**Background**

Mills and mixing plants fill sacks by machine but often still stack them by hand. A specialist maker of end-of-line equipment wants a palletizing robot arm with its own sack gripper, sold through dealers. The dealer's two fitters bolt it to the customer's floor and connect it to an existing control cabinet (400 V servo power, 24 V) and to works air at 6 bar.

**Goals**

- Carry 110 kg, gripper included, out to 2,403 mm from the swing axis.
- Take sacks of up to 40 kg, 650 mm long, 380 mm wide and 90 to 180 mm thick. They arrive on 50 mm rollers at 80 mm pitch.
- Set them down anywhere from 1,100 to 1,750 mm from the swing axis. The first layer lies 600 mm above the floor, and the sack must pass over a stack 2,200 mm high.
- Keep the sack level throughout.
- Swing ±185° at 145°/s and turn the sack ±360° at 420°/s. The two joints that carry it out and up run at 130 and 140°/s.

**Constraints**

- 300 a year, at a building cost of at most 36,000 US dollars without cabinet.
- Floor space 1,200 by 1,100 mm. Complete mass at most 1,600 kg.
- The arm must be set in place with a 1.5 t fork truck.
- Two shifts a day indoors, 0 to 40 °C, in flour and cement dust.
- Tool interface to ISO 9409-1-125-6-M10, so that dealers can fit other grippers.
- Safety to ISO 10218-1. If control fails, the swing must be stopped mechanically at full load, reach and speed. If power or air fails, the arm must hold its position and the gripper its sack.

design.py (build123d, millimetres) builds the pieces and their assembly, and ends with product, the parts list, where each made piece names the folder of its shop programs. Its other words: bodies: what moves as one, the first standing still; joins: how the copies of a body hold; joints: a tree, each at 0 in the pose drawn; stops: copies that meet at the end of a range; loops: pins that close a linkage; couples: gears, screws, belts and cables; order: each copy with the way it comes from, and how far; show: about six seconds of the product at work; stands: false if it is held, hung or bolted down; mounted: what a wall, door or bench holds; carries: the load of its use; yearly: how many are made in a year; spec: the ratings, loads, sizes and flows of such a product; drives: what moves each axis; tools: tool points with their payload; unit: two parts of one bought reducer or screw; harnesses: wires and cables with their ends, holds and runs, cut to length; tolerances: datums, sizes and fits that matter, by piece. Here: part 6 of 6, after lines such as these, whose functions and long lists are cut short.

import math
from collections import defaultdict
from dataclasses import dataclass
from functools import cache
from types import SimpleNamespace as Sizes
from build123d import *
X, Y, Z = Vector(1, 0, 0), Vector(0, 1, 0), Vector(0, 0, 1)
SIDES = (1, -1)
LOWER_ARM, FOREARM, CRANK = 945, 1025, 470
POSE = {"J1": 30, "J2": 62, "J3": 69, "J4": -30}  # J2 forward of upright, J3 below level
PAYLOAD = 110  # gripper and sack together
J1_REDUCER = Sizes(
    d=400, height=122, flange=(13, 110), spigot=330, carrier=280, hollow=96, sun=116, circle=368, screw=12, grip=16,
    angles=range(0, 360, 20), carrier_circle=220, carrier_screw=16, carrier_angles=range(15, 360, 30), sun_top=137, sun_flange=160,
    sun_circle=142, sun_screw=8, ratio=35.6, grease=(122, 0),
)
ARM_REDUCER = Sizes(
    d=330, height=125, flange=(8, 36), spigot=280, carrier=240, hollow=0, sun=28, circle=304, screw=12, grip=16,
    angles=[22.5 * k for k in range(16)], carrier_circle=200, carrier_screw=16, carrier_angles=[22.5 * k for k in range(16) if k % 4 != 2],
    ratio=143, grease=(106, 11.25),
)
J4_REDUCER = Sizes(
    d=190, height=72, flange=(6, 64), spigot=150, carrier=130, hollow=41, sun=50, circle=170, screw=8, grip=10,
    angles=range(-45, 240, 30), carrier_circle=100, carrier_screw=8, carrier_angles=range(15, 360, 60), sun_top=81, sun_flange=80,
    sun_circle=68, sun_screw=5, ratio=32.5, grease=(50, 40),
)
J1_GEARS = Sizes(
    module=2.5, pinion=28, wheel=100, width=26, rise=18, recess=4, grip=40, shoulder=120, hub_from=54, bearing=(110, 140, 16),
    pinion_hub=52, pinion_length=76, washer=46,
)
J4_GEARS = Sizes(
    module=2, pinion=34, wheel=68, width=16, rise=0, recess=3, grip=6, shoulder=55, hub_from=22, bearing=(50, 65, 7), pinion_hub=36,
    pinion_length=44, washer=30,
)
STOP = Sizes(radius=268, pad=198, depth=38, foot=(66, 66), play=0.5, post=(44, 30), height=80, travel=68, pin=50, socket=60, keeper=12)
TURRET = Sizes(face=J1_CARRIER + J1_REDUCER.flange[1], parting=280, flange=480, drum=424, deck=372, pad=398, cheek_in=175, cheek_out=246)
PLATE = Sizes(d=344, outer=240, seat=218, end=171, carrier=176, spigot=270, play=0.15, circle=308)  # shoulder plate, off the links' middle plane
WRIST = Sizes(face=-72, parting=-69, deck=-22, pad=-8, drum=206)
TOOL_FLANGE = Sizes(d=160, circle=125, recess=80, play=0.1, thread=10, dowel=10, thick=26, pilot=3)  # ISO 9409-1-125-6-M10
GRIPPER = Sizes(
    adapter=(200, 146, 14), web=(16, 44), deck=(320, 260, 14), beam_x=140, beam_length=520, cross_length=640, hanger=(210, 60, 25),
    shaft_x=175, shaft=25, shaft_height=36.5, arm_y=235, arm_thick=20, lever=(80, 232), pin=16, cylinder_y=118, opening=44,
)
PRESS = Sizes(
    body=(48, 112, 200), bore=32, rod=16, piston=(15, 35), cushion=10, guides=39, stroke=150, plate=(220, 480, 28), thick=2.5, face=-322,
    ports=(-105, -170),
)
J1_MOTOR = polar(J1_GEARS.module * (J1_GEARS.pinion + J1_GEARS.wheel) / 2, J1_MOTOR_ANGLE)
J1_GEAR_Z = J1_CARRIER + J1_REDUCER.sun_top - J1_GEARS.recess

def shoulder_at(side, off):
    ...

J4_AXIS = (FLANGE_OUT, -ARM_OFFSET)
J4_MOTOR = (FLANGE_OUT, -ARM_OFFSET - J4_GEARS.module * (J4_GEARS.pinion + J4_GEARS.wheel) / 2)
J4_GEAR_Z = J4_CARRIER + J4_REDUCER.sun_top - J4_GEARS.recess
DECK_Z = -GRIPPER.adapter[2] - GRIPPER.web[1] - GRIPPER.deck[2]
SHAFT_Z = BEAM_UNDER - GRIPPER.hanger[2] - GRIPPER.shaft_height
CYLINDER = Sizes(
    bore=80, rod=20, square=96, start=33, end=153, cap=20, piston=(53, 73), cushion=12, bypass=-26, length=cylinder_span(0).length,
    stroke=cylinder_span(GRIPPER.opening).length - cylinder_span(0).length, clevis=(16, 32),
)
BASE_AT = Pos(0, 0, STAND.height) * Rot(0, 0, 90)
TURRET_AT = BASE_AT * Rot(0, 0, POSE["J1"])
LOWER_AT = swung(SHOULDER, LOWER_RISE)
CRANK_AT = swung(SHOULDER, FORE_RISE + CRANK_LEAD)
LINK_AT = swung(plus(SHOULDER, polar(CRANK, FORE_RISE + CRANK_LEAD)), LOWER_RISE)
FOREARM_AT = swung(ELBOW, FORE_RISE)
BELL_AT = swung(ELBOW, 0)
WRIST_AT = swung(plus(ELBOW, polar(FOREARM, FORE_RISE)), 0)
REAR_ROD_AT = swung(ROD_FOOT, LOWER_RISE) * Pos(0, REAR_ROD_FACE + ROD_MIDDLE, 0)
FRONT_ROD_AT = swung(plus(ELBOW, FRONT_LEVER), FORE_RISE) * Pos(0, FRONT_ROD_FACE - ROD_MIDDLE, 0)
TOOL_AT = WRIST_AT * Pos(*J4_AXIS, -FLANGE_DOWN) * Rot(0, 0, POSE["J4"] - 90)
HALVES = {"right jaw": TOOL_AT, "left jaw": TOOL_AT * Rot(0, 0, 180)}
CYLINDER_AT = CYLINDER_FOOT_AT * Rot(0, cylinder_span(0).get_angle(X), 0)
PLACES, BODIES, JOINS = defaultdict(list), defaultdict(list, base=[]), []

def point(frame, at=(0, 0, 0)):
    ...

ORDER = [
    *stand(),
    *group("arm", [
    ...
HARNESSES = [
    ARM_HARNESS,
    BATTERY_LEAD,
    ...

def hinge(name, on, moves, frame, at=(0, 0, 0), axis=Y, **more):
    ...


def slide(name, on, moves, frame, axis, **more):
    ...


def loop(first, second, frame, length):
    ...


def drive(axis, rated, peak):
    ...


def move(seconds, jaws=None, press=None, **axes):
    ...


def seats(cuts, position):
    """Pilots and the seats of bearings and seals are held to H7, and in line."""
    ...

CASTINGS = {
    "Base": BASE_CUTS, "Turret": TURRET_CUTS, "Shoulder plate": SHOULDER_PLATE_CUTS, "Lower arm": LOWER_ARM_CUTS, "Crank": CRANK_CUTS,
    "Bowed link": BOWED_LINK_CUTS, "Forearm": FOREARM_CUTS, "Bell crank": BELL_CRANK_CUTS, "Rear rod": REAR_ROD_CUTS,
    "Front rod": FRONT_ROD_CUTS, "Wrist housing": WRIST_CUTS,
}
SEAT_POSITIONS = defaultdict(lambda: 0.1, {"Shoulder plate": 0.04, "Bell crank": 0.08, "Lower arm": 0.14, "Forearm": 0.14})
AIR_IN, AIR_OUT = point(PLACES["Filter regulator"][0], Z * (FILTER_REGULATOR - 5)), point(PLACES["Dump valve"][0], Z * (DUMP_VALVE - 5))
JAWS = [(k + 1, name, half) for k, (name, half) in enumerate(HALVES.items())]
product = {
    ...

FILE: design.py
    "joints": [
        hinge("J1", "base", "turret", BASE_AT, axis=Z),
        # The controller keeps the elbow angle, 90 + J2 - J3, within ELBOW_ANGLE, and the gripper off turret and stand.
        # Buffers stand OVERRUN past both ends of J2 and J3, and at both ELBOW_STOPS.
        hinge("J2", "turret", "lower arm", LOWER_AT, after={"J3": 22 - POSE["J3"]}),
        hinge("J3", "turret", "crank", CRANK_AT, after={"J2": 48 - POSE["J2"]}),
        hinge("elbow", "lower arm", "forearm", FOREARM_AT),
        hinge("crank pin", "crank", "bowed link", LINK_AT),
        hinge("bell pivot", "forearm", "bell crank", BELL_AT),
        hinge("rear rod foot", "turret", "rear rod", REAR_ROD_AT),
        hinge("wrist pivot", "forearm", "wrist", WRIST_AT),
        hinge("front rod head", "bell crank", "front rod", FRONT_ROD_AT),
        hinge("J4", "wrist", "gripper", TOOL_AT, axis=Z),
        hinge("J1 gear", "turret", "J1 gear", TURRET_AT, Z * J1_GEAR_Z, Z),
        hinge("J1 rotor", "turret", "J1 rotor", TURRET_AT, (*J1_MOTOR, TURRET.pad), Z),
        hinge("J2 rotor", "turret", "J2 rotor", TURRET_AT, shoulder_at(-1, PLATE.outer)),
        hinge("J3 rotor", "turret", "J3 rotor", TURRET_AT, shoulder_at(1, PLATE.outer)),
        hinge("J4 gear", "wrist", "J4 gear", WRIST_AT, (*J4_AXIS, J4_GEAR_Z), Z),
        hinge("J4 rotor", "wrist", "J4 rotor", WRIST_AT, (*J4_MOTOR, WRIST.pad), Z),
        slide("stop dog", "base", "stop dog", PLACES["Stop dog"][0], Y, range=[-STOP.travel, STOP.travel]),
        slide("press", "gripper", "press", TOOL_AT * Pos(0, 0, DECK_Z), -Z, range=[0, PRESS.stroke]),
        *(joint for _, name, half in JAWS for joint in (
            hinge(name, "gripper", name, half, (GRIPPER.shaft_x, 0, SHAFT_Z), -Y, range=[0, GRIPPER.opening]),
            hinge(f"{name} cylinder foot", "gripper", f"{name} barrel", half * CYLINDER_AT),
            slide(f"{name} stroke", f"{name} barrel", f"{name} piston", half * CYLINDER_AT, X),
        )),
    ],
    "loops": [
        loop("bowed link", "forearm", LINK_AT, LOWER_ARM),
        loop("rear rod", "bell crank", REAR_ROD_AT, LOWER_ARM),
        loop("front rod", "wrist", FRONT_ROD_AT, FOREARM),
        *(loop(f"{name} piston", name, half * CYLINDER_AT, CYLINDER.length) for _, name, half in JAWS),
    ],
    "couples": [
        {
            "follows": "J1 gear",
            "drive": "J1",
            "ratio": -J1_REDUCER.ratio,
            "between": ["J1 reducer input sleeve-1", "J1 reducer crankshaft-1"],
            "unit": True,
        },
        {
            "follows": "J1 rotor", "drive": "J1 gear", "ratio": -J1_GEARS.wheel / J1_GEARS.pinion,
            "between": ["J1 pinion-1", "J1 centre gear-1"],
        },
        {
            "follows": "J2 rotor",
            "drive": "J2",
            "ratio": -ARM_REDUCER.ratio,
            "between": ["Arm reducer input gear-1", "Arm reducer cover-1"],
            "unit": True,
        },
        {
            "follows": "J3 rotor",
            "drive": "J3",
            "ratio": -ARM_REDUCER.ratio,
            "between": ["Arm reducer input gear-2", "Arm reducer cover-2"],
            "unit": True,
        },
        {
            "follows": "J4 gear",
            "drive": "J4",
            "ratio": J4_REDUCER.ratio,
            "between": ["J4 reducer input sleeve-1", "J4 reducer crankshaft-1"],
            "unit": True,
        },
        {
            "follows": "J4 rotor", "drive": "J4 gear", "ratio": -J4_GEARS.wheel / J4_GEARS.pinion,
            "between": ["J4 pinion-1", "J4 centre gear-1"],
        },
    ],
    "stops": [
        *({"joint": "stop dog", "at": side * STOP.travel, "between": ["Stop dog-1", f"Crush buffer-{k + 1}"]} for k, side in enumerate(SIDES)),
        *({"joint": "press", "at": end, "between": ["Press ram-1", "Press cylinder-1"]} for end in (0, PRESS.stroke)),
        *(
            {"joint": name, "at": end, "between": [f"Jaw piston rod-{k}", f"Jaw cylinder-{k}"]}
            for k, name, _ in JAWS
            for end in (0, GRIPPER.opening)
        ),
    ],
    # Axes: the motor's lasting torque at standstill x ratio x 0.8 at most; at full speed 5.5 kW leaves J1 to J3 a good half of it.
    # The drives limit the peaks to what the reducers bear. Cylinders: at 6 bar.
    "drives": [
        drive("J1", 2850, 7800),
        drive("J2", 3400, 9000),
        drive("J3", 3400, 9000),
        drive("J4", 240, 750),
        {"joint": "press", "by": ["Press cylinder-1", "Press ram-1"], "rated": 390, "peak": 480, "speed": 400},
        *(
            {"joint": name, "by": [f"Jaw cylinder-{k}", f"Jaw piston rod-{k}"], "rated": 170, "peak": 205, "speed": 200}
            for k, name, _ in JAWS
        ),
    ],
    "tools": [{"on": "Tool flange-1", "at": point(TOOL_AT), "payload_kg": PAYLOAD}],
    "carries": [{"on": [name for jaw in HALVES for name in BODIES[jaw] if name.startswith("Finger-")], "newtons": 500}],
    "harnesses": HARNESSES,
    "order": ORDER,
    "show": [
        move(0.3, jaws=GRIPPER.opening),
        move(0.6, J2=74, J3=76),
        move(0.4, jaws=0, press=PRESS.stroke),
        move(0.9, J2=20, J3=35),
        move(1.2, J1=-75, J2=35, J3=25, J4=150),
        move(0.7, J2=66, J3=42),
        move(0.4, jaws=GRIPPER.opening, press=0),
        move(0.7, J2=10, J3=20, jaws=0),
        move(1.3, **POSE),
    ],
    "stands": False,
    "mounted": [name for name in BODIES["base"] if name.startswith(("Stand foot", "Floor anchor"))],
    "tolerances": {name: seats(cuts, SEAT_POSITIONS[name]) for name, cuts in CASTINGS.items()} | {"together": [["Base", "Stand top"]]},
    "spec": {
        "grams": 1410000,
        "volts": 400,
        "mates": [["Tool flange-1", f"PCD {TOOL_FLANGE.circle}"]],
        "flows": [{"of": "air", "bar": 6, "in": AIR_IN, "out": AIR_OUT, "bore": 5}],
    },
}
